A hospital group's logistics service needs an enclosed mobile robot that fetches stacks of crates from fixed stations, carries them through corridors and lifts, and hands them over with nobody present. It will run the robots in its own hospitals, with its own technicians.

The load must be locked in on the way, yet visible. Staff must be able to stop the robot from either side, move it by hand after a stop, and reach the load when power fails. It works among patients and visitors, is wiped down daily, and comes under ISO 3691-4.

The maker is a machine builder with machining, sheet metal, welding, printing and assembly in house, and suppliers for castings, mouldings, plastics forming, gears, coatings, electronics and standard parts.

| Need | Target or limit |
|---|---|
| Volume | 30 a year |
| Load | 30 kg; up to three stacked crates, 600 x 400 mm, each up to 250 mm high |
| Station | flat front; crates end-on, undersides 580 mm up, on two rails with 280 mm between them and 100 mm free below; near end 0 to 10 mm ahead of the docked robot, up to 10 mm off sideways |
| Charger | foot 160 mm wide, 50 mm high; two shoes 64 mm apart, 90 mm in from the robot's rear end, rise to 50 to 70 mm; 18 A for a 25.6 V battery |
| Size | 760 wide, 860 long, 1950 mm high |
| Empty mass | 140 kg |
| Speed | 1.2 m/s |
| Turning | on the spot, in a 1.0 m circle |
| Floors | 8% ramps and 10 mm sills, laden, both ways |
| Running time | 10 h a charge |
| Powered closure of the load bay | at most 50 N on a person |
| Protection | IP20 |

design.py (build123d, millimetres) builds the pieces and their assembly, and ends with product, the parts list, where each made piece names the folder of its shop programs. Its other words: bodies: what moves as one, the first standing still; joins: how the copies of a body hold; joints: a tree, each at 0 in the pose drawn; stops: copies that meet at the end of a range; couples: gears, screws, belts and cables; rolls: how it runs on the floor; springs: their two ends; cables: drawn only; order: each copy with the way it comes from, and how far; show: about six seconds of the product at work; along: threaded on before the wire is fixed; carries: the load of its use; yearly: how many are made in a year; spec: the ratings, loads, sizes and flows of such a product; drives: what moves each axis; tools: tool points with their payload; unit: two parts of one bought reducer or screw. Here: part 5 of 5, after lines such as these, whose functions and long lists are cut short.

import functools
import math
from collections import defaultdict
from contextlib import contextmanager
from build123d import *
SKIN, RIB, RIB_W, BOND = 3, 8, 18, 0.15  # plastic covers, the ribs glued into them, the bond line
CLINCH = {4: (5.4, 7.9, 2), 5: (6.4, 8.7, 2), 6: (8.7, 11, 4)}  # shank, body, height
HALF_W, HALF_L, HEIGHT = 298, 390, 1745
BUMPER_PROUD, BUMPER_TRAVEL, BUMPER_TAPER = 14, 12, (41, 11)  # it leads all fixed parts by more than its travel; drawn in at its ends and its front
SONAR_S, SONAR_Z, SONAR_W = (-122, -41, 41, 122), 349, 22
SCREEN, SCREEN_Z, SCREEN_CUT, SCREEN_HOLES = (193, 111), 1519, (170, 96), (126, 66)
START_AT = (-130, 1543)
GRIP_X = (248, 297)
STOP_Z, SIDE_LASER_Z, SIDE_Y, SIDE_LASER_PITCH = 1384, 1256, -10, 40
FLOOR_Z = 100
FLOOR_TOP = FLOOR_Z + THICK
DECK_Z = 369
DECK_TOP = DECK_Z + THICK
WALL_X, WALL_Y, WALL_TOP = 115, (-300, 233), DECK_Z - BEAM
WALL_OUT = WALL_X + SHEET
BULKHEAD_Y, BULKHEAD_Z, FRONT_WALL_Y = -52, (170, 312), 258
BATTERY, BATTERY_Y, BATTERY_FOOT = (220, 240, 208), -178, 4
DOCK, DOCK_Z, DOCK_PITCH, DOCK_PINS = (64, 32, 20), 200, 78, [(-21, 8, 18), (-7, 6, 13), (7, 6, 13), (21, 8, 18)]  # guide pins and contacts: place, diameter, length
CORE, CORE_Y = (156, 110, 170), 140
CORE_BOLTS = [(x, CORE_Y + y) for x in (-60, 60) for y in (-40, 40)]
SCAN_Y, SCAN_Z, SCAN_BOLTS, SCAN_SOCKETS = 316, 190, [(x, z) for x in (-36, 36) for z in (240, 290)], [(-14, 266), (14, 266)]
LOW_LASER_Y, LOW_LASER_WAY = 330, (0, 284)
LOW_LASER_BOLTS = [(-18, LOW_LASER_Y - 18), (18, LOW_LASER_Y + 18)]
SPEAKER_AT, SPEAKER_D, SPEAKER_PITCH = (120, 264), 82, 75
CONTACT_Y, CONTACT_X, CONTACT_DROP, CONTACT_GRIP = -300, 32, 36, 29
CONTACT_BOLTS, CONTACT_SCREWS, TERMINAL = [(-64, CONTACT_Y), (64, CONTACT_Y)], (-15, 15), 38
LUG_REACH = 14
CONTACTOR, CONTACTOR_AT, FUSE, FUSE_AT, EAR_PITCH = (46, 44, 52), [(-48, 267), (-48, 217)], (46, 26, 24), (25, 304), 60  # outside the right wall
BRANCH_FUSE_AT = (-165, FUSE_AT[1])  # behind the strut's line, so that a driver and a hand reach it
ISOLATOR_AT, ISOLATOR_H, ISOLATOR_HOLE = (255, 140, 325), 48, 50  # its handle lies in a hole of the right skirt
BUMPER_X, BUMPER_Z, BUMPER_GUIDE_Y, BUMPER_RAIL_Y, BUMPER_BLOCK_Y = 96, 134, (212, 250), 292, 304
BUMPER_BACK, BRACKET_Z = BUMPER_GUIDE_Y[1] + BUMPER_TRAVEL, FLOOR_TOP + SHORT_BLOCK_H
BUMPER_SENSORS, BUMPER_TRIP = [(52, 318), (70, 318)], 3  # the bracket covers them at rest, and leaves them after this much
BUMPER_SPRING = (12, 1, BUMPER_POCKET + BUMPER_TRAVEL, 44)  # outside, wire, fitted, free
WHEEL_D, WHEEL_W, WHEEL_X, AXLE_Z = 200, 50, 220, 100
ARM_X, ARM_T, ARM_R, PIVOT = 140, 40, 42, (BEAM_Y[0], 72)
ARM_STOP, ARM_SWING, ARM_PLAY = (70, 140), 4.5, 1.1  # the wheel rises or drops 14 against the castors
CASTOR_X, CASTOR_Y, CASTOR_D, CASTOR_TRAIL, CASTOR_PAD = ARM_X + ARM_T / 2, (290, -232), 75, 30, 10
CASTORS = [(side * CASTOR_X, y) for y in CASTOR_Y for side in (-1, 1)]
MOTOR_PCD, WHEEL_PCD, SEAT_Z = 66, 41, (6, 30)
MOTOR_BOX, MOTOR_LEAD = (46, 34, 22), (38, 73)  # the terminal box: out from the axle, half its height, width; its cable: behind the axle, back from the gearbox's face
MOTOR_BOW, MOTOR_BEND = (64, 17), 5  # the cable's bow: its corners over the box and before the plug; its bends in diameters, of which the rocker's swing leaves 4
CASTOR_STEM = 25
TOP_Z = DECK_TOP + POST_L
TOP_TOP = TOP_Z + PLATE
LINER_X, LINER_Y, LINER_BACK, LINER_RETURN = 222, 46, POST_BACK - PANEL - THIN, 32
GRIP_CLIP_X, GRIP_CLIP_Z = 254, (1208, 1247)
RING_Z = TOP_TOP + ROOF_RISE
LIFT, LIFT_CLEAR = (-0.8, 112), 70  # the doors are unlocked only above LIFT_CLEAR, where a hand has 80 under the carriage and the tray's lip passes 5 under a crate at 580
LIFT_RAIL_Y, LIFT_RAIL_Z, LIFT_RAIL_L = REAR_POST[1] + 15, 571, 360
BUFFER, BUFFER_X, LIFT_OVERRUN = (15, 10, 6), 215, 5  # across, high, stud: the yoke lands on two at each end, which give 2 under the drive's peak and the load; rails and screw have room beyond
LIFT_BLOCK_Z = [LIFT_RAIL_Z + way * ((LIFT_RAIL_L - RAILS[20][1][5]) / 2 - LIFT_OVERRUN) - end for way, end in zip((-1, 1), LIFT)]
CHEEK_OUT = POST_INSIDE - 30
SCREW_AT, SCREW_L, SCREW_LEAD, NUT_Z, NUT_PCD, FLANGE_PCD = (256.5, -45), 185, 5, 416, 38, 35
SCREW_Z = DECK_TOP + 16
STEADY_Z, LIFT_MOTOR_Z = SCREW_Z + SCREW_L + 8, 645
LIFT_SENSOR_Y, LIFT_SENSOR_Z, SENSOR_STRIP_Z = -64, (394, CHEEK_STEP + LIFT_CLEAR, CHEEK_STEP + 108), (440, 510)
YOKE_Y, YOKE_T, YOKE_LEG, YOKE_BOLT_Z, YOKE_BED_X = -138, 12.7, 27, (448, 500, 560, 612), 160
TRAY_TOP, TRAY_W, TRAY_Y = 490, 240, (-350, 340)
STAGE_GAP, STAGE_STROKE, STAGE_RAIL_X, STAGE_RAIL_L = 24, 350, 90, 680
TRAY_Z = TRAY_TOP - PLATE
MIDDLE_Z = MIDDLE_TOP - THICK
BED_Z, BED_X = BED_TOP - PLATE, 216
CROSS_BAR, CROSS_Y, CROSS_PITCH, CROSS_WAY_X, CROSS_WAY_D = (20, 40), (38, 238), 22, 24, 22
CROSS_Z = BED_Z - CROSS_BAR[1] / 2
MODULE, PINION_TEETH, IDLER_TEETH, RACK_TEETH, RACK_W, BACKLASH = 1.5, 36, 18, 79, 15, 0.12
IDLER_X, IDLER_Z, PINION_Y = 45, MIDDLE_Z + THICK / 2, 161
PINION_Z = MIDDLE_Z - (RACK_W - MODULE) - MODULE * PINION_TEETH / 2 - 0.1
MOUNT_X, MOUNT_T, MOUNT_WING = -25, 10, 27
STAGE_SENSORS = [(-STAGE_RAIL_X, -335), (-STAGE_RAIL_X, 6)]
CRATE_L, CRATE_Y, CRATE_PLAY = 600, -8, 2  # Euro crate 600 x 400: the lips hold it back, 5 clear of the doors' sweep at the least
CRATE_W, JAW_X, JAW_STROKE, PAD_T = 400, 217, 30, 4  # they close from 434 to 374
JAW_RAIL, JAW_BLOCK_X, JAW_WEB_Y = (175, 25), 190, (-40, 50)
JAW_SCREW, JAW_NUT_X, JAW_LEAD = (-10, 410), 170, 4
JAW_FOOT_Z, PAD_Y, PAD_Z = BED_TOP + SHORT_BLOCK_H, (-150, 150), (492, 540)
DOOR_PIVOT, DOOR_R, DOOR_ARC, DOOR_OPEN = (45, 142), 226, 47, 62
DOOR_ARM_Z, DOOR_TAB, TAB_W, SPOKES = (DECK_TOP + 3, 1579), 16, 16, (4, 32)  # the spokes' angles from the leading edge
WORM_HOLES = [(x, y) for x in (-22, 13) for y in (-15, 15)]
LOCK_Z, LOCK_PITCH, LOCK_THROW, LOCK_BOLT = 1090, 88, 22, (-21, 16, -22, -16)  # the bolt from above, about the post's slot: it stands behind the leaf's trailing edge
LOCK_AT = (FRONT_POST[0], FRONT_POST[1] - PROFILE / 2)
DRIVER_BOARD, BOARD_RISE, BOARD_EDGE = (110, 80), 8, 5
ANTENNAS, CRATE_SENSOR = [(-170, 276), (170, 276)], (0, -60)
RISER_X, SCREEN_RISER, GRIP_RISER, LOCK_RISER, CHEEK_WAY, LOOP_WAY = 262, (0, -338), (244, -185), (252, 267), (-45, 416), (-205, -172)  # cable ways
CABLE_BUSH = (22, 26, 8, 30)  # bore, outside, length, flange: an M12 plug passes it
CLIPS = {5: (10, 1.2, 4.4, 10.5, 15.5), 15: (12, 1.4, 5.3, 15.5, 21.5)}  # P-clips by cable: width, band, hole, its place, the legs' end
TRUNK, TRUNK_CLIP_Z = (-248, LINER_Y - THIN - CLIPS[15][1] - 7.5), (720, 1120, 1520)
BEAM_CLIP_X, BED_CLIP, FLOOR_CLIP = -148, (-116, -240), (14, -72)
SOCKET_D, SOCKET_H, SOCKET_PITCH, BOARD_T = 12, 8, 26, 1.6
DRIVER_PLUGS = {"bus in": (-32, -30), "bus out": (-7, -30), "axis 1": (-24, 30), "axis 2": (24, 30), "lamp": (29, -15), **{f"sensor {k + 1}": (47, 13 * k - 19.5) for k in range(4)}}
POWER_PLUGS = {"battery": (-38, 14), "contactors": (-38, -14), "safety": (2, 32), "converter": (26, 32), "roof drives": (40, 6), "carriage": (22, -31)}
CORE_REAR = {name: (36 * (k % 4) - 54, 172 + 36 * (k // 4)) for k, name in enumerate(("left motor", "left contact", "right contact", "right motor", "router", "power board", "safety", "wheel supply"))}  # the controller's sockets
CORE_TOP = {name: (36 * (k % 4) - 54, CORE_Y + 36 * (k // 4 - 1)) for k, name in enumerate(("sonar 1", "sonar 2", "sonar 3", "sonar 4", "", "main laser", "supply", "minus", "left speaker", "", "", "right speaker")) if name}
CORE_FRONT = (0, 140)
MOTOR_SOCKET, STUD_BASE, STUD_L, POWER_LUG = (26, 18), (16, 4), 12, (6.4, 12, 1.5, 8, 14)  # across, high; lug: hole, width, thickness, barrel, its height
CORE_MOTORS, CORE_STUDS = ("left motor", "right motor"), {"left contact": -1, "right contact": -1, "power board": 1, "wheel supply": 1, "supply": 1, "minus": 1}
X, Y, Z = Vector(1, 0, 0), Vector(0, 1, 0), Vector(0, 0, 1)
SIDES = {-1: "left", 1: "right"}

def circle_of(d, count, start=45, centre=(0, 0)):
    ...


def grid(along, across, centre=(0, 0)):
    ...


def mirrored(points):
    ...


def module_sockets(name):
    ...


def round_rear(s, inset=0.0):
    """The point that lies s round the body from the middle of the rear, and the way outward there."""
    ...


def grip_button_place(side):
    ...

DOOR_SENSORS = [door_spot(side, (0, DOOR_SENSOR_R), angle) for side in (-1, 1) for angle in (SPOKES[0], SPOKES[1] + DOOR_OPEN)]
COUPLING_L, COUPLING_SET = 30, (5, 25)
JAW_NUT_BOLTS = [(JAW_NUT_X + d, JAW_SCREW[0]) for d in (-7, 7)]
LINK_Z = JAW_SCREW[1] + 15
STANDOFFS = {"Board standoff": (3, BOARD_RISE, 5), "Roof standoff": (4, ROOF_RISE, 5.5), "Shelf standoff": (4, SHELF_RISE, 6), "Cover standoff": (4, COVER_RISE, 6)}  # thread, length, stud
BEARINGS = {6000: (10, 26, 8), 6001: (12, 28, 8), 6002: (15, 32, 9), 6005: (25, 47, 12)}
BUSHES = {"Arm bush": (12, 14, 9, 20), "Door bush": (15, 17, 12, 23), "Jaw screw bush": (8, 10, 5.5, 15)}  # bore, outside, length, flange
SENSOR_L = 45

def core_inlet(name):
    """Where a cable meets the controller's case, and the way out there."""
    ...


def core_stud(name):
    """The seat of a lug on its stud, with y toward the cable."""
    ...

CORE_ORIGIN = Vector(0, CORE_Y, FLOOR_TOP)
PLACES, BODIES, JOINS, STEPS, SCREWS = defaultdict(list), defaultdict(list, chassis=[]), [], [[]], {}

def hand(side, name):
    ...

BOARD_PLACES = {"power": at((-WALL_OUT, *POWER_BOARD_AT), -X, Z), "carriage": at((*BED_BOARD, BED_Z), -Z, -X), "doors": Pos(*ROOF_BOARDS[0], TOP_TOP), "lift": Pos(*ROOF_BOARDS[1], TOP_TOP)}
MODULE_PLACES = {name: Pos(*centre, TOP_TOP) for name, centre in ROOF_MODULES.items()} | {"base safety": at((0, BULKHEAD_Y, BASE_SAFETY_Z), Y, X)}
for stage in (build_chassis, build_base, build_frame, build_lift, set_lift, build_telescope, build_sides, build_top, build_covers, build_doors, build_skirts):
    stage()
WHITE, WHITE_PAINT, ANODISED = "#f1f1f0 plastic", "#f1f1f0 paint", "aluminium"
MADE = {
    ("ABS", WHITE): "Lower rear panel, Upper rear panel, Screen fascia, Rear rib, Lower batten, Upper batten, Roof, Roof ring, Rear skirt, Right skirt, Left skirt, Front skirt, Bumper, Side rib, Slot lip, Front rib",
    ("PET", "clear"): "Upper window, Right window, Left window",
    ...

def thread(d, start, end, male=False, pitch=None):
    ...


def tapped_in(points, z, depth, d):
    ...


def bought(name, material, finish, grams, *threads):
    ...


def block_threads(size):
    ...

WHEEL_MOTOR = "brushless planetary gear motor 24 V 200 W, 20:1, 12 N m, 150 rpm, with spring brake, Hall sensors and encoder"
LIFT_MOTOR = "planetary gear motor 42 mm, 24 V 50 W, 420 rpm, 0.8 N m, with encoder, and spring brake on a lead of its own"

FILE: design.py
STAGE_MOTOR = "planetary gear motor 42 mm, 24 V 40 W, 60 rpm, 5 N m, with spring brake and encoder"
JAW_MOTOR, DOOR_MOTOR = "worm gear motor 24 V 200 rpm, 0.35 N m, 58 x 40, with encoder", "worm gear motor 24 V 10 rpm, 3.5 N m, 58 x 40, with encoder"
BALL_SCREW, LEAD_SCREW = f"ball screw and nut 16 x 5, thread {SCREW_L} long, 13.5 kN", "lead screw Tr10 x 4, right and left hand, with two block nuts"
CASTOR, WHEEL = "stem castor 75 mm with M12 stem, non-marking wheel, 60 kg", "drive wheel 200 x 50, non-marking polyurethane on aluminium, 4 bolts"
LIFT_GUIDE, STAGE_GUIDE, SHORT_GUIDE = f"profile rail and carriage 20, standard, {LIFT_RAIL_L} long, 17.8 kN", "profile rail and carriage 15, flanged, 680 long, 11.4 kN", "profile rail and carriage miniature 12, long, 80 long, 3.72 kN"
DOOR_LOCK = "motor bolt lock 24 V 4 W, 22 mm throw, holds 1000 N, with two monitoring contacts and a key cylinder that draws the bolt without power"
TOUCHSCREEN, STOP_BUTTON = "touchscreen 7 inch 800 x 480, 24 V 5 W", "emergency stop button 22 mm, 29 mm head, twist release, 2 NC"
BOUGHT = {
    **{name: {"bought": f"{kind} M{d}x{length}"} for name, (kind, d, length) in SCREWS.items()},
    **{f"Clinch nut M{d}": {"bought": f"CLINCH M{d}"} for d in CLINCH},
    **{f"Bearing {number} {ring}": {"bought": f"BEARING {number}"} for number in BEARINGS for ring in ("inner", "outer")},
    **{f"Slot nut M{d}": bought(f"T-slot nut for 30 mm profile, slot 8, M{d}, with spring ball, steel", "mild steel", "zinc steel", 8, thread(d, (0, 0, -0.4), (0, 0, -6.7))) for d in (4, 5)},
    **{name: bought(f"hexagon standoff M{d} x {length}, male and female", "brass", "nickel", round(d * d * length / 60, 1), thread(d, (0, 0, 0), (0, 0, -stud), True), thread(d, (0, 0, length), (0, 0, length - 2 * d))) for name, (d, length, stud) in STANDOFFS.items()},
    **{name: bought(f"flanged plain bush {bore} x {outside} x {length}, flange {flange}, plastic", "filled pa6 with solid lubricant", "dark grey plastic", 1) for name, (bore, outside, length, flange) in BUSHES.items()},
    "Cable bush": bought(f"snap bushing, cable grommet for a {CABLE_BUSH[1]} mm hole, bore {CABLE_BUSH[0]}", "pa6", "black plastic", 1),
    **{name: bought(f"nylon P-clip {d} mm, {CLIPS[d][0]} wide, {screw}, black", "pa6", "black plastic", grams) for name, d, screw, grams in (("Cable clip", 5, "M4", 0.6), ("Trunk clip", 15, "M5", 1.6))},
    "Dowel": {"bought": "ISO2338 3x8"}, "Washer M3": {"bought": "ISO7089 M3"}, "Washer M4": {"bought": "ISO7089 M4"}, "Washer M8": {"bought": "ISO7089 M8"}, "Thin nut M6": {"bought": "ISO4035 M6"}, "Sensor nut": {"bought": "ISO4035 M8x1"}, "Lock nut M5": {"bought": "ISO7040 M5"},
    "Large washer M6": bought("large or penny washer ISO7093 M6, 18 x 1.6, zinc steel", "mild steel", "zinc steel", 2.8),
    "Disc spring": bought("disc spring 20 x 10.2 x 1.1, free height 1.55, fitted at 1.25", "spring steel", "blackened steel", 2),
    "Cable lug": bought("angled cable lug M4, 6 mm2", "copper", "nickel", 3), "Power lug": bought("angled cable lug M6, 4 to 10 mm2", "copper", "nickel", 7), "Lock nut M6": {"bought": "ISO7040 M6"},
    "Isolator": bought("battery isolator switch 48 V 100 A, M22 neck, with a key that is taken out to lock it off", "pa6", "#c0281e plastic", 110, thread(22, (0, 0, 0), (0, 0, -14), True, 1.5)),
    "Thumb screw": bought("knurled thumb screw M4 x 20, with collar, head 16 x 9.5", "stainless steel 303", "stainless steel", 9.3, thread(4, (0, 0, 0), (0, 0, -20), True)),
    "Lift buffer": bought("rubber buffer 15 x 10, 80 Shore A, one stud M4 x 6", "rubber", "black rubber", 4, thread(4, (0, 0, 0), (0, 0, -BUFFER[2]), True)),
    "Door rivet": bought("blind rivet 4 x 8, dome, aluminium, grip 3 to 5", "aluminium", WHITE_PAINT, 0.7) | {"set": True},
    "Flexible coupling": bought("jaw coupling 20 x 30 with elastic spider, bores 8 and 8, 5 N m", "aluminium", "aluminium", 19, *[thread(4, (10, 0, z), (4, 0, z)) for z in COUPLING_SET]),
    "Door lock": bought(DOOR_LOCK, "zinc alloy", "zinc alloy", 240), "Lock bolt": bought(DOOR_LOCK, "stainless steel 304", "stainless steel", 35), "Lock cylinder": bought(DOOR_LOCK, "brass", "nickel", 4),
    "Tapping screw": {"bought": "TAPPING 3.5x9.5"}, "Insert M4": {"bought": "INSERT M4x6"}, "Insert M5": {"bought": "INSERT M5x10"}, "Lock nut M4": {"bought": "ISO10511 M4"}, "Lock nut M12": {"bought": "ISO7040 M12"},
    "Panel nut M16": bought("panel nut M16 x 1", "brass", "nickel", 2.4, thread(16, (0, 0, 0), (0, 0, 3), pitch=1)),
    "Panel nut M22": bought("panel nut M22 x 1.5", "pa6", "grey plastic", 3, thread(22, (0, 0, 0), (0, 0, 6), pitch=1.5)),
    "Screw lock nut": bought("self-locking bearing nut M12 x 1", "steel", "blackened steel", 14, thread(12, (0, 0, 0), (0, 0, -13), pitch=1)),
    "Arm stop": bought("shoulder screw 10 x 30, M8", "alloy steel", "blackened steel", 32, thread(8, (0, 0, -30), (0, 0, -43), True)),
    "Bumper pin": bought("shoulder screw 8 x 50, M6", "alloy steel", "blackened steel", 26, thread(6, (0, 0, -50), (0, 0, -59.5), True)),
    "Idler pin": bought("shoulder screw 8 x 12, M6", "alloy steel", "blackened steel", 11, thread(6, (0, 0, -12), (0, 0, -21.5), True)),
    "Hub circlip": bought("shaft circlip DIN 471 25 x 1.2", "spring steel", "blackened steel", 2) | {"flexible": True},
    "Bore circlip": bought("bore circlip DIN 472 47 x 1.75", "spring steel", "blackened steel", 7) | {"flexible": True},
    "Door circlip": bought("bore circlip DIN 472 32 x 1.2", "spring steel", "blackened steel", 2) | {"flexible": True},
    "Shaft seal": bought("shaft seal 32 x 47 x 7, NBR", "rubber NBR", "black rubber", 12),
    "Key": bought("parallel key 5 x 5 x 20, DIN 6885", "steel C45", "bright steel", 4),
    "Castor head": bought(CASTOR, "zinc steel", "zinc steel", 69, thread(12, (0, 0, 0), (0, 0, CASTOR_STEM), True)),
    "Castor fork": bought(CASTOR, "zinc steel", "zinc steel", 118), "Castor wheel": bought(CASTOR, "rubber", "#28324a rubber", 101),
    "Wheel rim": bought(WHEEL, "aluminium", "aluminium", 660), "Tyre": bought(WHEEL, "rubber", "grey rubber", 600),
    "Wheel gearbox": bought(WHEEL_MOTOR, "steel", "grey steel", 1450, *tapped_in(circle_of(MOTOR_PCD, 4), 0, -13, 5)),
    "Wheel motor": bought(WHEEL_MOTOR, "steel", "black paint", 1200), "Wheel brake": bought(WHEEL_MOTOR, "steel", "zinc steel", 480),
    "Wheel encoder": bought(WHEEL_MOTOR, "pa6", "black plastic", 40), "Wheel shaft": bought(WHEEL_MOTOR, "steel", "bright steel", 60),
    **{name: bought(unit, "steel", "grey steel", 900, *tapped_in(circle_of(FLANGE_PCD, 4), 0, -8, 4)) for name, unit in (("Lift motor", LIFT_MOTOR), ("Telescope motor", STAGE_MOTOR))},
    **{name: bought(unit, "zinc alloy", "zinc alloy", 410, *tapped_in(WORM_HOLES, 0, -8, 4)) for name, unit in (("Jaw motor", JAW_MOTOR), ("Door motor", DOOR_MOTOR))},
    **{f"{name} motor shaft": bought(unit, "steel", "bright steel", grams) for name, unit, grams in (("Lift", LIFT_MOTOR, 15), ("Telescope", STAGE_MOTOR, 15), ("Jaw", JAW_MOTOR, 10), ("Door", DOOR_MOTOR, 10))},
    "Ball screw": bought(BALL_SCREW, "bearing steel", "bright steel", 315, thread(12, (0, 0, -16), (0, 0, -31), True, 1)), "Ball nut": bought(BALL_SCREW, "bearing steel", "grey steel", 220),
    "Jaw screw": bought(LEAD_SCREW, "stainless steel 304", "bright steel", 230),
    **{hand(side, "jaw nut"): bought(LEAD_SCREW, "bronze", "bronze", 85, *tapped_in([(x - JAW_NUT_X, 0) for x, _ in JAW_NUT_BOLTS], LINK_Z - JAW_SCREW[1], -9, 4)) for side in SIDES},
    "Lift rail": bought(LIFT_GUIDE, "bearing steel", "ground steel", 792), "Lift block": bought(LIFT_GUIDE, "bearing steel", "ground steel", 300, *block_threads(20)),
    "Stage rail": bought(STAGE_GUIDE, "bearing steel", "ground steel", 985), "Stage block": bought(STAGE_GUIDE, "bearing steel", "ground steel", 170, *block_threads(15)),
    "Short rail": bought(SHORT_GUIDE, "bearing steel", "ground steel", 52), "Short block": bought(SHORT_GUIDE, "bearing steel", "ground steel", 54, *block_threads(12)),
    "Proximity sensor": bought("inductive proximity sensor M8 x 1, 24 V, 4 mm on all metals", "stainless steel 304", "nickel", 14, thread(8, (0, 0, 0), (0, 0, 2 - SENSOR_L), True, 1)),
    "Battery": bought("lithium iron phosphate battery 25.6 V 72 Ah, plug-in, with handle, protection board and thermistor", "steel", "black paint", 19000),
    "Battery dock": bought("blind-mate battery connector, 2 poles 100 A, through-panel, with floating guide pins", "pa6", "black plastic", 105),
    "Controller": bought("navigation controller 24 V 40 W, with gyroscope, charge switch, two 30 A wheel amplifiers on M23 sockets and six M6 power studs of 100 A", "aluminium", "dark grey paint", 3600,
                         *tapped_in([(x, y - CORE_Y) for x, y in CORE_BOLTS], 0, 12, 5), *[thread(6, *((core_stud(name) * Pos(0, 0, z)).position - CORE_ORIGIN for z in (0, STUD_L)), True) for name in CORE_STUDS]),
    "Branch fuse": bought("bolt-down fuse 30 A in its holder", "pa6", "black plastic", 60),
    "Contactor": bought("DC contactor 24 V, two poles of 60 A, with mirror contact", "pa6", "black plastic", 220), "Main fuse": bought("bolt-down fuse 60 A in its holder", "pa6", "black plastic", 60),
    "Safety controller": bought("safety controller 24 V 8 W, two channels, PL e, with speed monitor, safe link, Ethernet and RS-485", "pc", "yellow plastic", 450),
    "Converter": bought("DC converter 18-36 V to 24 V, 100 W", "aluminium", "aluminium", 480), "Router": bought("wireless router, 5 ports with power over Ethernet, 24 V 6 W", "steel", "dark grey paint", 260),
    "Crate sensor": bought("time-of-flight distance sensor 24 V 2 W", "pc", "black plastic", 60), "Antenna": bought("stub antenna 2.4 and 5 GHz", "pc", "black plastic", 15, thread(6, (0, 0, 0), (0, 0, -4.5), True)),
    "Main laser": bought("safety laser scanner 240 degrees 15 m, with OSSD pair, 24 V 8 W", "aluminium", "black paint", 1200, *[thread(5, (x, FRONT_WALL_Y - SCAN_Y, z - SCAN_Z), (x, FRONT_WALL_Y - SCAN_Y + 8, z - SCAN_Z)) for x, z in SCAN_BOLTS]),
    "Low laser": bought("laser scanner 126 degrees 4 m, 24 V 3 W", "pc", "black plastic", 160, *tapped_in([(x, y - LOW_LASER_Y) for x, y in LOW_LASER_BOLTS], 0, -8, 4)),
    "Side laser": bought("laser scanner 270 degrees 4 m, 24 V 3 W", "pc", "#202022 plastic", 150, *tapped_in(mirrored([(SIDE_LASER_PITCH / 2, 0)]), 0, 8, 4)),
    "Loudspeaker": bought("3.5 inch voice loudspeaker, 4 ohm 20 W", "zinc steel", "black paint", 220),
    "Sonar": bought("ultrasonic transducer 40 kHz 2 m, M16 barrel", "pc", "black plastic", 12, thread(16, (0, 0, 0), (0, 0, -18), True, 1)),
    "Screen frame": bought(TOUCHSCREEN, "pc", "black plastic", 300, *tapped_in(grid(*SCREEN_HOLES), -SKIN - 17, 6, 3)), "Screen glass": bought(TOUCHSCREEN, "glass", "#7f9cbd plastic", 35),
    **{f"{name} button body": bought(f"panel push button 16 mm, momentary, 3 A, {kind}", "stainless steel 304", finish, 14, thread(16, (0, 0, 0), (0, 0, -15), True, 1)) for name, kind, finish in (("Start", "green", "black plastic"), ("Grip", "stainless", "stainless steel"))},
    **{f"{name} button cap": bought(f"panel push button 16 mm, momentary, 3 A, {kind}", "stainless steel 304", finish, 2) for name, kind, finish in (("Start", "green", "#0c8a62 plastic"), ("Grip", "stainless", "stainless steel"))},
    "Stop button body": bought(STOP_BUTTON, "pa6", "black plastic", 30, thread(22, (0, 0, 0), (0, 0, -14), True, 1.5)), "Stop button head": bought(STOP_BUTTON, "pa6", "#d2401e plastic", 9),
    "Stop collar": bought("emergency stop legend ring 50 mm", "pc", "#f5c400 plastic", 3),
    "LED strip": bought("side-bend LED strip blue 24 V 12 W, 2.3 m, self-adhesive", "silicone", "white plastic", 60)}


def hinge(name, on, point, axis, span=None, moves=None, **more):
    return {"name": name, "type": "hinge", "on": on, "moves": moves or name, "at": list(point), "axis": list(axis)} | ({"range": list(span)} if span else {}) | more


def slide(name, on, moves, point, axis, span, **more):
    return {"name": name, "type": "slide", "on": on, "moves": moves, "at": list(point), "axis": list(axis), "range": list(span)} | more


def castor_joints(k):
    x, y = CASTORS[k]
    on = "chassis" if y > 0 else f"{SIDES[x // abs(x)]} arm"
    return [hinge(f"castor {k + 1}", on, (x, y, FLOOR_Z), Z), hinge(f"castor wheel {k + 1}", f"castor {k + 1}", (x, y + CASTOR_TRAIL, CASTOR_D / 2), X)]


def stop(joint, value, a, b):
    return {"joint": joint, "at": value, "between": [a, b]}


def drive(joint, fixed, moving, rated, peak, speed, brake=False):
    return {"joint": joint, "by": [fixed, moving], "rated": rated, "peak": peak, "speed": speed, "brake": brake}


PER_MM = 180 / math.pi / (MODULE / 2)  # degrees that a gear of one tooth turns for 1 mm of rack
UNLOCKED, DOORS_OPEN = {"left bolt": LOCK_THROW, "right bolt": LOCK_THROW}, {"left door": DOOR_OPEN, "right door": DOOR_OPEN}
NUMBERED = list(enumerate(SIDES.items(), 1))

# ------------------------------------------------------------------ electrics
RED, BLACK, GREY, GREEN = "#b02018 rubber", "black rubber", "grey rubber", "#2f8a4c rubber"
ARCH_Z, OVER_BATTERY, UNDER_DECK, UNDER_BED = TOP_TOP + 72, FLOOR_TOP + BATTERY[2] + 7.5, DECK_Z - 24, DECK_TOP + 14
IN_CLIP = CLIPS[5][1] + 2.5
CHARGE_RISER_Y = BULKHEAD_Y + 15  # the charge leads begin their bend past the rear floor's edge


def cable(d, finish, *route, body="chassis", bend=3):
    """A cable over these corners, bent to so many diameters. A body's name among them says what carries it from there on."""
    corners = []
    for item in route:
        body = item if isinstance(item, str) else body
        corners += [] if isinstance(item, str) else [(body, Vector(item))]
    ways = [(b - a).normalized() for (_, a), (_, b) in zip(corners, corners[1:])]
    through = [(*corners[0], ways[0])]
    for (body, p), before, after in zip(corners[1:], ways, ways[1:]):
        leg = bend * d * math.tan(math.radians(before.get_angle(after)) / 2)
        through += [(body, p - before * leg, before), (body, p + after * leg, after)] if leg > 0.1 else [(body, p, after)]
    through.append((*corners[-1], ways[-1]))
    spaced = [spot for spot, after in zip(through, through[1:]) if (spot[1] - after[1]).length > 0.5] + through[-1:]
    return {"d": d, "finish": finish, "through": [[body, [round(v, 1) for v in p], [round(v, 3) for v in way]] for body, p, way in spaced]}


def plug(board, name):
    return tuple((BOARD_PLACES[board] * Pos(*(DRIVER_PLUGS | POWER_PLUGS)[name], BOARD_RISE + BOARD_T)).position)


def port(name, k):
    return tuple((MODULE_PLACES[name] * Pos(*module_sockets(name.replace("base safety", "Safety controller"))[k]) * Pos(0, 0, SOCKET_H)).position)

def arch(d, finish, tier, *route):
    """Under the roof: up from the last corner but one, across in this tier, and down into the socket."""
    return cable(d, finish, *route[:-1], *((*p[:2], ARCH_Z + 6 * tier) for p in route[-2:]), route[-1])


def trunk(lane, z):
    """Where a cable turns up into the left bay, in a bundle of four."""
    return (*grid(6.2, 6.2, TRUNK)[lane], z)


def core_port(name):
    """Where a cable ends: in its lug or its socket on the controller."""
    point, out = core_inlet(name)
    return tuple(point + out * (STUD_BASE[1] + POWER_LUG[4] if name in CORE_STUDS else MOTOR_SOCKET[1] if name in CORE_MOTORS else SOCKET_H))


def core_top(name, z):
    """The way down from this height to the top of the controller."""
    return (*CORE_TOP[name], z), core_port(name)


def core_rear(name, y):
    x, z = CORE_REAR[name]
    return (x, y, z), core_port(name)


def base_safety(k, y=30):
    x, _, z = port("base safety", k)
    return (x, y, z), port("base safety", k)


def power_board(name, x, rise=0):
    face, y, z = plug("power", name)
    return (x, y, z + rise), (face, y, z + rise)


def power_cables():
    (minus, *_), (plus, *_), dock = *DOCK_PINS[1:3], BULKHEAD_Y + DOCK[2]
    (fuse_y, fuse_z), fuse_top, fuse_mid = FUSE_AT, WALL_OUT + FUSE[2], WALL_OUT + FUSE[2] / 2
    (relay_y, first), (_, second), relay_top = *CONTACTOR_AT, WALL_OUT + CONTACTOR[2]
    fuse_in, fuse_out, branch_y, relay_end = fuse_y + 13, fuse_y - 13, BRANCH_FUSE_AT[0], relay_y + CONTACTOR[0] / 2
    stud, switch_y, switch_z = ISOLATOR_AT[0] - ISOLATOR_H, *ISOLATOR_AT[1:]
    yield cable(6, RED, (plus, dock, DOCK_Z), (plus, 6, DOCK_Z), (fuse_mid, 6, DOCK_Z), (fuse_mid, fuse_in, 250), (fuse_mid, fuse_in, fuse_z - FUSE[1] / 2))
    yield cable(6, RED, (fuse_top, fuse_out, fuse_z), (162, fuse_out, fuse_z), (162, fuse_out, first), (162, relay_end, first))
    yield cable(6, RED, (relay_top, relay_y, first), (190, relay_y, first), (190, relay_y, second), (relay_top, relay_y, second))
    yield cable(6, RED, (152, relay_end, second - 9), (152, 44, second - 9), *core_rear("wheel supply", 44))
    yield cable(4, RED, *power_board("contactors", -172, 2.5)[::-1], (-172, 54, second + 16), (166, 54, second + 16), (166, 20, first - 12), (166, relay_end, first - 12))
    yield cable(4, RED, (relay_top, relay_y - 13, first - 12), (184, relay_y - 13, first - 12), (184, relay_y - 13, second + 12), (relay_top, relay_y - 13, second + 12))
    yield cable(4, RED, (164, relay_end, second + 7), (164, 54, second + 7), (-162, 54, second + 7), *power_board("contactors", -162, -2.5))
    yield cable(6, RED, (fuse_mid, fuse_y - FUSE[0] / 2, fuse_z), (fuse_mid, branch_y + FUSE[0] / 2, fuse_z))
    yield cable(5, RED, (fuse_top, branch_y - 13, fuse_z + 6), (157, branch_y - 13, fuse_z + 6), (157, -60, fuse_z + 6), (150, -20, UNDER_DECK), *core_top("supply", UNDER_DECK))
    yield cable(4, RED, (fuse_top, branch_y - 13, fuse_z - 6), (156, branch_y - 13, fuse_z - 6), (156, -90, fuse_z - 6), (176, -40, fuse_z - 6), (176, 46, fuse_z - 6), (156, 46, 244), (-150, 46, 244), *power_board("battery", -150, 4))
    yield cable(6, BLACK, (minus, dock, DOCK_Z), (minus, 16, DOCK_Z), (178, 16, 194), (178, switch_y - 10, 250), (178, switch_y - 10, switch_z), (stud, switch_y - 10, switch_z))
    yield cable(6, BLACK, (stud, switch_y + 10, switch_z), (170, switch_y + 10, switch_z), (135, CORE_Y, UNDER_DECK), *core_top("minus", UNDER_DECK))
    yield cable(4, BLACK, *core_rear("power board", 18)[::-1], (-142, 18, 208), *power_board("battery", -142, -4))
    for k, y, z in ((6, 16, first - 11), (13, 6, second + 13)):  # coil and mirror contact
        yield cable(4, GREY, (fuse_mid, relay_end, z), (fuse_mid, y, z), *base_safety(k))
    yield cable(4, GREY, *base_safety(7, 22)[::-1], (-145, 22, 263), *power_board("safety", -145))
    (clip_x, clip_y), bed, beam = BED_CLIP, plug("carriage", "bus in"), WALL_TOP - IN_CLIP
    loop = power_board("carriage", BEAM_CLIP_X)
    yield cable(5, BLACK, *loop[::-1], (*loop[0][:2], beam), (BEAM_CLIP_X, -160, beam), (*LOOP_WAY, beam), (*LOOP_WAY, UNDER_BED + 8), (LOOP_WAY[0], -255, UNDER_BED), (-150, -325, UNDER_BED),
                "carriage", (clip_x, -325, UNDER_BED + 12), (clip_x, clip_y - 25, BED_Z - IN_CLIP), (clip_x, clip_y + 25, BED_Z - IN_CLIP), (-95, -195, UNDER_BED + 6), (-55, bed[1], UNDER_BED + 6), (*bed[:2], UNDER_BED + 6), bed)
    yield arch(6, RED, 0, *power_board("converter", -175)[::-1], trunk(0, 288), port("Converter", 0))
    yield arch(6, BLACK, -4, *power_board("roof drives", -215)[::-1], trunk(2, 302), plug("doors", "bus in"))


def base_cables():
    (safe, scan_z), (data, _), scan_y = *SCAN_SOCKETS, FRONT_WALL_Y - SOCKET_H
    yield cable(5, GREY, (safe, scan_y, scan_z), (safe, 212, scan_z), (0, 208, 302), (0, 70, 302), *base_safety(3, 45))
    yield cable(5, GREEN, (data, scan_y, scan_z), (data, 216, scan_z), (data, 216, 318), *core_top("main laser", 330))
    yield cable(5, GREEN, *base_safety(10, 36)[::-1], *core_rear("safety", 36))
    yield cable(4, GREEN, (0, LOW_LASER_Y - 25, FLOOR_Z - 14), (*LOW_LASER_WAY, FLOOR_Z - 14), (*LOW_LASER_WAY, CORE_FRONT[1]), (CORE_FRONT[0], CORE_Y + CORE[1] / 2 + SOCKET_H, CORE_FRONT[1]))
    for side, name in SIDES.items():
        gland, motor = Vector(side * (ARM_X - MOTOR_LEAD[1]), -MOTOR_LEAD[0], AXLE_Z + MOTOR_BOX[1]), f"{name} motor"
        yield cable(9, BLACK, gland, gland + Z * MOTOR_BOW[0], "chassis", *core_rear(motor, core_port(motor)[1] - MOTOR_BOW[1]), body=f"{name} arm", bend=MOTOR_BEND)
        for along, radius, k, z in ((34, 36, 2, 188), (13, 24, 1, 165)):  # brake, encoder
            socket = base_safety(10 + side * k)
            yield cable(4, GREY, (side * along, 0, AXLE_Z + radius), (side * along, 0, z - 22), "chassis", (*socket[0][:2], z), *socket, body=f"{name} arm")
        lug, run, low = (side * CONTACT_X, CONTACT_Y + TERMINAL + LUG_REACH), side * FLOOR_CLIP[0], FLOOR_Z - IN_CLIP
        yield cable(5, RED if side > 0 else BLACK, (*lug, FLOOR_Z - CONTACT_DROP + 12), (*lug, low), (run, -180, low), (run, CHARGE_RISER_Y, low), *core_rear(f"{name} contact", CHARGE_RISER_Y))
        for k, (x, y) in enumerate(BUMPER_SENSORS):
            bush, lane = (side * 6, LOW_LASER_WAY[1] + 5 - 10 * k), side * (86 + 6 * k)
            yield cable(3, GREY, (side * x, y, BRACKET_Z - 1.5 - SENSOR_L), (side * x, y, 62), (*bush, 62), (*bush, 136 - 8 * k), (side * 60, 232 + 8 * k, 160 - 8 * k), (lane, 210, 165 - 6 * k),
                        (lane, 70 - 6 * k, 165), (lane, 70 - 6 * k, 289), *base_safety(3 + side * (k + 1), 46 - 8 * k))
        socket = core_top(f"{name} speaker", 315)
        yield cable(3, BLACK, (side * 91, SPEAKER_AT[0], SPEAKER_AT[1] + 25), (side * 91, SPEAKER_AT[0], 315), *socket)
    for k, s in enumerate(SONAR_S, 1):
        (on, out), socket = round_rear(s, 21), core_top(f"sonar {k}", OVER_BATTERY)
        yield cable(3, GREY, on + Z * SONAR_Z, on - out * 16 + Z * SONAR_Z, (socket[0][0], -290, OVER_BATTERY), *socket)
    yield arch(5, GREY, 2, *base_safety(0, 30)[::-1], (-106, 39, 270), trunk(3, 270), port("Safety controller", 7))
    yield arch(5, GREEN, 6, *core_rear("router", 40)[::-1], (-175, 40, 208), (-205, 39, 240), trunk(1, 240), port("Router", 5))


def carriage_cables():
    first, second, (way_y, way_z), low = plug("carriage", "axis 1"), plug("carriage", "axis 2"), CHEEK_WAY, DECK_TOP + 8
    end, (y, z), x = MOUNT_X - 150, JAW_SCREW, -CHEEK_OUT - 16.5
    yield cable(5, BLACK, first, (*first[:2], UNDER_BED), (CROSS_WAY_X, -5, UNDER_BED), (CROSS_WAY_X, 18, CROSS_Z), (CROSS_WAY_X, 75, CROSS_Z), (end - 22, 100, CROSS_Z), (end - 22, PINION_Y, PINION_Z), (end, PINION_Y, PINION_Z), body="carriage")
    yield cable(5, BLACK, second, (*second[:2], UNDER_BED), (second[0], YOKE_Y + 30, UNDER_BED), (-130, way_y, UNDER_BED), (-190, way_y, way_z), (x, way_y, way_z), (x, way_y, z + 124), (x, y, z + 124), (x, y, z + 104), body="carriage")
    for (x, y), name, under_yoke in zip(STAGE_SENSORS, ("sensor 1", "sensor 4"), ([], [(-34, YOKE_Y + 30, low), (-34, YOKE_Y - 10, low)])):
        socket = plug("carriage", name)
        yield cable(3, GREY, (x, y, MIDDLE_Z - 16.5 - SENSOR_L), (x, y, low), *under_yoke, (*socket[:2], low), socket, body="carriage")


def upper_cables():
    lane, back, brake, safety = RISER_X - 10, SCREEN_RISER[1], LIFT_MOTOR_Z + 124, lambda k: port("Safety controller", k)
    on, out = round_rear(START_AT[0], SKIN + BOND + 26)
    yield arch(7, BLACK, 0, (*SCREW_AT, LIFT_MOTOR_Z + 150), plug("lift", "axis 1"))
    yield arch(4, GREY, 3, (SCREW_AT[0] + 19, SCREW_AT[1], brake), (HALF_W - 9, SCREW_AT[1], brake), (HALF_W - 9, SCREW_AT[1], brake + 50),
               *((x, SCREW_AT[1] - 11, z) for x, z in ((RISER_X + 10, brake + 130), (RISER_X + 10, TOP_Z - 120), (lane, TOP_Z - 30))), safety(2))
    yield arch(6, BLACK, -4, plug("doors", "bus out"), plug("lift", "bus in"))
    yield arch(4, RED, 1, port("Converter", 1), safety(3))
    yield arch(4, RED, -1, port("Converter", 3), port("Router", 0))
    yield arch(5, GREEN, 0, safety(5), port("Router", 4))
    yield arch(5, GREEN, 0, (0, SKIN + BOND + SKIN + 17 - HALF_L, SCREEN_Z), (0, back, SCREEN_Z), port("Router", 1))
    yield arch(3, GREY, 2, on + Z * START_AT[1], on - out * 12 + Z * START_AT[1], (-8, back, START_AT[1] + 30), (-8, back, TOP_Z), safety(4))
    yield arch(4, GREY, 2, (*CRATE_SENSOR, TOP_Z), plug("lift", "sensor 1"))
    yield arch(3, RED, -2, (HALF_W - 14, 90, RING_Z - 1.8), (lane - 12, 90, RING_Z - 1.8), plug("lift", "lamp"))
    for k, (z, socket, tier) in enumerate(zip(LIFT_SENSOR_Z, (plug("lift", "sensor 4"), safety(0), plug("lift", "sensor 3")), (-1, 1, 3))):
        x, y = -CHEEK_OUT - 1.5 - SENSOR_L, LIFT_SENSOR_Y + 28 - 7 * k
        yield arch(3, GREY, tier, (x, LIFT_SENSOR_Y, z), (x - 10, LIFT_SENSOR_Y, z), (x - 10, y, z + 12), (x - 10, y, TOP_Z - 120), (-lane, y, TOP_Z - 30), socket)
    for spot, socket, tier in zip(DOOR_SENSORS, (safety(11), plug("doors", "sensor 3"), safety(12), plug("doors", "sensor 4")), (1, -2, 1, -3)):
        yield arch(3, GREY, tier, (*spot, DOOR_ARM_Z[1] + 1.5 + SENSOR_L), socket)
    for n, (side, _) in enumerate(SIDES.items()):
        button, clip = Plane(grip_button_place(side)), (side * (GRIP_CLIP_X - CLIPS[5][3]), LINER_BACK - IN_CLIP)
        inner, lock = button.origin - button.z_dir * 41, (side * (LOCK_AT[0] + 26), LOCK_AT[1] - 14)
        yield arch(5, BLACK, 0, (side * DOOR_PIVOT[0], DOOR_PIVOT[1] + 98, TOP_TOP + 29.5), plug("doors", f"axis {n + 1}"))
        yield arch(4, GREY, (1, 2)[n], (*lock, LOCK_Z + 35), (*lock, TOP_Z - 70), (side * LOCK_RISER[0], LOCK_RISER[1], TOP_Z - 30), safety((10, 13)[n]))
        yield arch(4, GREY, (6, 5)[n], (side * (HALF_W - 33.5), SIDE_Y, STOP_Z), (side * lane, SIDE_Y, STOP_Z), safety((8, 9)[n]))
        yield arch(5, GREEN, (4, 1)[n], (side * HALF_W, SIDE_Y, SIDE_LASER_Z), (side * lane, SIDE_Y, SIDE_LASER_Z), (side * lane, SIDE_Y, SIDE_LASER_Z + 35), (side * lane, SIDE_Y - 10, STOP_Z - 40), port("Router", (6, 3)[n]))
        yield arch(5, GREY, (1, 3)[n], button.origin - button.z_dir * 26, inner, (side * (GRIP_X[0] - 16), inner.Y + 4, inner.Z), (*clip, GRIP_CLIP_Z[0] - 26), (*clip, GRIP_CLIP_Z[1] + 30), (side * GRIP_RISER[0], GRIP_RISER[1], TOP_Z - 60), safety((1, 6)[n]))
        yield arch(3, BLACK, (0, -4)[n], (ANTENNAS[n][0], ANTENNAS[n][1] - 7, TOP_TOP + 6), (ANTENNAS[n][0], ANTENNAS[n][1] - 28, TOP_TOP + 6), port("Router", (2, 7)[n]))


# Rails: battery 25.6 V 60 A on its dock, plus through the main fuse, minus through the isolator to the controller's star point, all in 10 mm2 on lugs and studs.
#   Branch 25.6 V 30 A: a second fuse, fed from the main one, guards the leads to the controller (6 mm2) and to the power board (4 mm2), which take 19.5 A together.
#   Controller 25.6 V 2 A: from the branch fuse to a stud. The same cable takes 18 A of charge back from its charge switch, which keeps the two floor contacts (6 mm2, on studs) dead until the station is found.
#   Every drive is fed through two contactors in series. Each has an output of its own, and its mirror contact is read back before a restart.
#     Wheels 25.6 V 2 x 25 A: through the first poles to the stud of the controller's two amplifiers; each wheel has a motor cable (3 x 4 mm2 and Hall wires, M23 plug), a brake and an encoder cable.
#     Payload drives 25.6 V 10 A: from a fuse on the power board through the second poles and back, then by the bus to the three driver boards. A board's first bridge gives 3.2 A at most and its second 1.5 A, which limits the jaws' grip; three at most run at once.
#   Logic 25.6 V 7.5 A: from the branch fuse through a fuse on the power board, and never cut by a stop. It feeds the base's safety controller with the wheel brakes, the bus's logic core
#     (processors, encoders, sensors, LED strip), and the converter for the roof's safety controller with the locks and the lift's brake, and for the router with the screen and the side lasers.
# Door board: both door motors with encoders, two door-open sensors. Lift board: lift motor with encoder, LED strip, two lift end sensors, crate sensor; its brake output stays free.
# Carriage board: telescope motor with brake and encoder, jaw motor with encoder, two stage sensors.
# Controller: data of the main and the low laser, four sonars, two loudspeakers, Ethernet to the router and to the base's safety controller, which hands it the wheels' counts.
#   It gathers speed at 0.5 m/s2, takes sills at 0.15 m/s, and backs at 0.3 m/s, since only the sonars look that way.
# Base's safety controller: the main laser's OSSD pair, four bumper sensors (two channels a side), both wheel encoders, both wheel brakes, both contactors, a safe link to the roof's.
#   It drops the contactors and sets the brakes whatever the controller does, and picks the laser's field by the wheels' speed.
# Roof's safety controller: both stop buttons, both grip buttons, the start button, both door-shut sensors, both locks with their contacts, the lift's middle sensor, the lift's brake.
#   That brake hangs on a two-pole safe output and has no wire to the drives' rail, so a sinking load cannot feed it: whatever drops the contactors opens both its leads.
#   Both grip buttons held release the wheel brakes with the drives off, after a stop too.
#   The bolts are drawn only with the lift above LIFT_CLEAR; below it, a drawn bolt or an open door drops the contactors and sets the brakes.
#   A key draws either bolt at any height and without power; the leaf is then pushed open against its clutch.
# The doors shut only after the jaws have centred the crate.
# Each plug carries both leads of what it serves; no M12 plug carries more than 4 A.
CABLES = [*power_cables(), *base_cables(), *carriage_cables(), *upper_cables()]

product = {
    "name": "Crate-carrying hospital robot",
    "yearly": 30,
    "pieces": {name: {"folder": name.lower().replace(" ", "_"), "material": material, "finish": finish} for (material, finish), names in MADE.items() for name in names.split(", ")} | BOUGHT,
    "bodies": dict(BODIES),
    "joins": JOINS,
    "joints": [
        *[hinge(f"{name} arm", "chassis", (side * CASTOR_X, *PIVOT), X, (-ARM_SWING, ARM_SWING)) for side, name in SIDES.items()],
        *[hinge(f"{name} wheel", f"{name} arm", (side * WHEEL_X, 0, AXLE_Z), X) for side, name in SIDES.items()],
        *[joint for k in range(len(CASTORS)) for joint in castor_joints(k)],
        slide("bumper", "chassis", "bumper", (0, BUMPER_BACK, BUMPER_Z), -Y, (0, BUMPER_TRAVEL)),
        slide("lift", "chassis", "carriage", (0, LIFT_RAIL_Y, LIFT_BLOCK_Z[0]), Z, LIFT),
        hinge("lift screw", "chassis", (*SCREW_AT, SCREW_Z), Z),
        slide("telescope", "carriage", "middle stage", (0, PINION_Y, MIDDLE_Z), Y, (0, STAGE_STROKE), after=UNLOCKED | DOORS_OPEN),
        hinge("pinion", "carriage", (0, PINION_Y, PINION_Z), X),
        hinge("idler", "middle stage", (IDLER_X, 0, IDLER_Z), X),
        slide("tray", "middle stage", "tray", (0, PINION_Y, TRAY_Z), Y, (0, STAGE_STROKE), after=UNLOCKED | DOORS_OPEN),
        slide("centring", "carriage", "right jaw", (JAW_BLOCK_X, JAW_RAIL[1], JAW_FOOT_Z), -X, (0, JAW_STROKE)),
        hinge("jaw screw", "carriage", (0, *JAW_SCREW), X),
        slide("left jaw", "carriage", "left jaw", (-JAW_BLOCK_X, JAW_RAIL[1], JAW_FOOT_Z), X, (0, JAW_STROKE)),
        *[slide(f"{name} bolt", "chassis", f"{name} bolt", (side * (LOCK_AT[0] + LOCK_BOLT[1]), LOCK_AT[1] + sum(LOCK_BOLT[2:]) / 2, LOCK_Z), side * X, (0, LOCK_THROW)) for side, name in SIDES.items()],
        *[hinge(f"{name} door", "chassis", (side * DOOR_PIVOT[0], DOOR_PIVOT[1], DOOR_ARM_Z[1]), -side * Z, (0, DOOR_OPEN), after=UNLOCKED) for side, name in SIDES.items()]],
    "stops": [
        *[stop(f"{name} arm", end, f"Arm stop-{n}", hand(side, "wall-1")) for n, (side, name) in NUMBERED for end in (-ARM_SWING, ARM_SWING)],
        *[stop(f"{name} bolt", end, f"Lock bolt-{n}", f"Door lock-{n}") for n, (_, name) in NUMBERED for end in (0, LOCK_THROW)],
        stop("bumper", 0, "Bumper pin-1", "Bumper guide-1"), stop("bumper", BUMPER_TRAVEL, "Left bumper bracket-1", "Bumper guide-1"),
        stop("lift", LIFT[0], "Yoke-1", "Lift buffer-2"), stop("lift", LIFT[1], "Yoke-1", "Lift buffer-3"),
        stop("tray", 0, "Stage stop-1", "Stage stop-3"), stop("tray", STAGE_STROKE, "Stage stop-1", "Stage stop-4"),
        stop("telescope", 0, "Stage stop-2", "Stage stop-5"), stop("telescope", STAGE_STROKE, "Stage stop-2", "Stage stop-6"),
        *[stop(joint, end, f"Jaw link-{n}", "Bed plate-1") for n, joint in ((1, "left jaw"), (2, "centring")) for end in (0, JAW_STROKE)]],
    "couples": [
        {"follows": "lift screw", "drive": "lift", "ratio": -360 / SCREW_LEAD, "between": ["Ball screw-1", "Ball nut-1"], "unit": True},
        {"follows": "pinion", "drive": "telescope", "ratio": -PER_MM / PINION_TEETH, "between": ["Drive pinion-1", "Rack-2"]},
        {"follows": "idler", "drive": "telescope", "ratio": -PER_MM / IDLER_TEETH, "between": ["Idler-1", "Rack-3"]},
        {"follows": "tray", "drive": "idler", "ratio": -IDLER_TEETH / PER_MM, "between": ["Rack-1", "Idler-1"]},
        {"follows": "jaw screw", "drive": "centring", "ratio": 360 / JAW_LEAD, "between": ["Jaw screw-1", "Right jaw nut-1"], "unit": True},
        {"follows": "left jaw", "drive": "jaw screw", "ratio": JAW_LEAD / 360, "between": ["Left jaw nut-1", "Jaw screw-1"], "unit": True}],
    "springs": [{"copy": f"Bumper spring-{n}", "from": ["chassis", [side * BUMPER_X, BUMPER_BACK - BUMPER_SPRING[2], BUMPER_Z]], "to": ["bumper", [side * BUMPER_X, BUMPER_BACK, BUMPER_Z]]} for n, (side, _) in NUMBERED],
    "rolls": {"along": [0, 1, 0], "wheels": [[f"{name} wheel", f"Tyre-{n}"] for n, (_, name) in NUMBERED] + [[f"castor wheel {k + 1}", f"Castor wheel-{k + 1}"] for k in range(len(CASTORS))]},
    "drives": [
        *[drive(f"{name} wheel", f"Wheel gearbox-{n}", f"Wheel shaft-{n}", 12, 30, 774, True) for n, (_, name) in NUMBERED],
        drive("lift", "Lift motor-1", "Lift motor shaft-1", 900, 1200, 33, True),
        drive("telescope", "Telescope motor-1", "Telescope motor shaft-1", 185, 260, 125, True),
        drive("centring", "Jaw motor-1", "Jaw motor shaft-1", 130, 200, 13),  # at each jaw
        *[drive(f"{name} bolt", f"Door lock-{n}", f"Lock bolt-{n}", 15, 25, 60, True) for n, (_, name) in NUMBERED],
        *[drive(f"{name} door", f"Door motor-{n}", f"Door motor shaft-{n}", 3.5, 4.7, 30) for n, (_, name) in NUMBERED]],
    "tools": [{"on": "Tray-1", "at": [0, CRATE_Y, TRAY_TOP], "payload_kg": 30}],
    "carries": [{"on": ["Tray-1"], "newtons": 300}],
    "cables": CABLES,
    "order": STEPS[0],
    "show": [
        {"move": {"roll": 400, "lift": LIFT_CLEAR}, "seconds": 1.2},
        {"move": UNLOCKED, "seconds": 0.3},
        {"move": DOORS_OPEN, "seconds": 0.9},
        {"move": {"telescope": STAGE_STROKE}, "seconds": 1.2},
        {"move": {"lift": 110}, "seconds": 0.5},
        {"move": {"telescope": 0}, "seconds": 1.2},
        {"move": {"centring": JAW_X - CRATE_W / 2}, "seconds": 0.4},
        {"move": dict.fromkeys(DOORS_OPEN, 0), "seconds": 0.8},
        {"move": dict.fromkeys(UNLOCKED, 0), "seconds": 0.3},
        {"move": {"lift": 0}, "seconds": 0.8}],
    "spec": {"size": [685, 780, 1745], "grams": 115000, "volts": 25.6, "ip": 20, "run_hours": 10}}
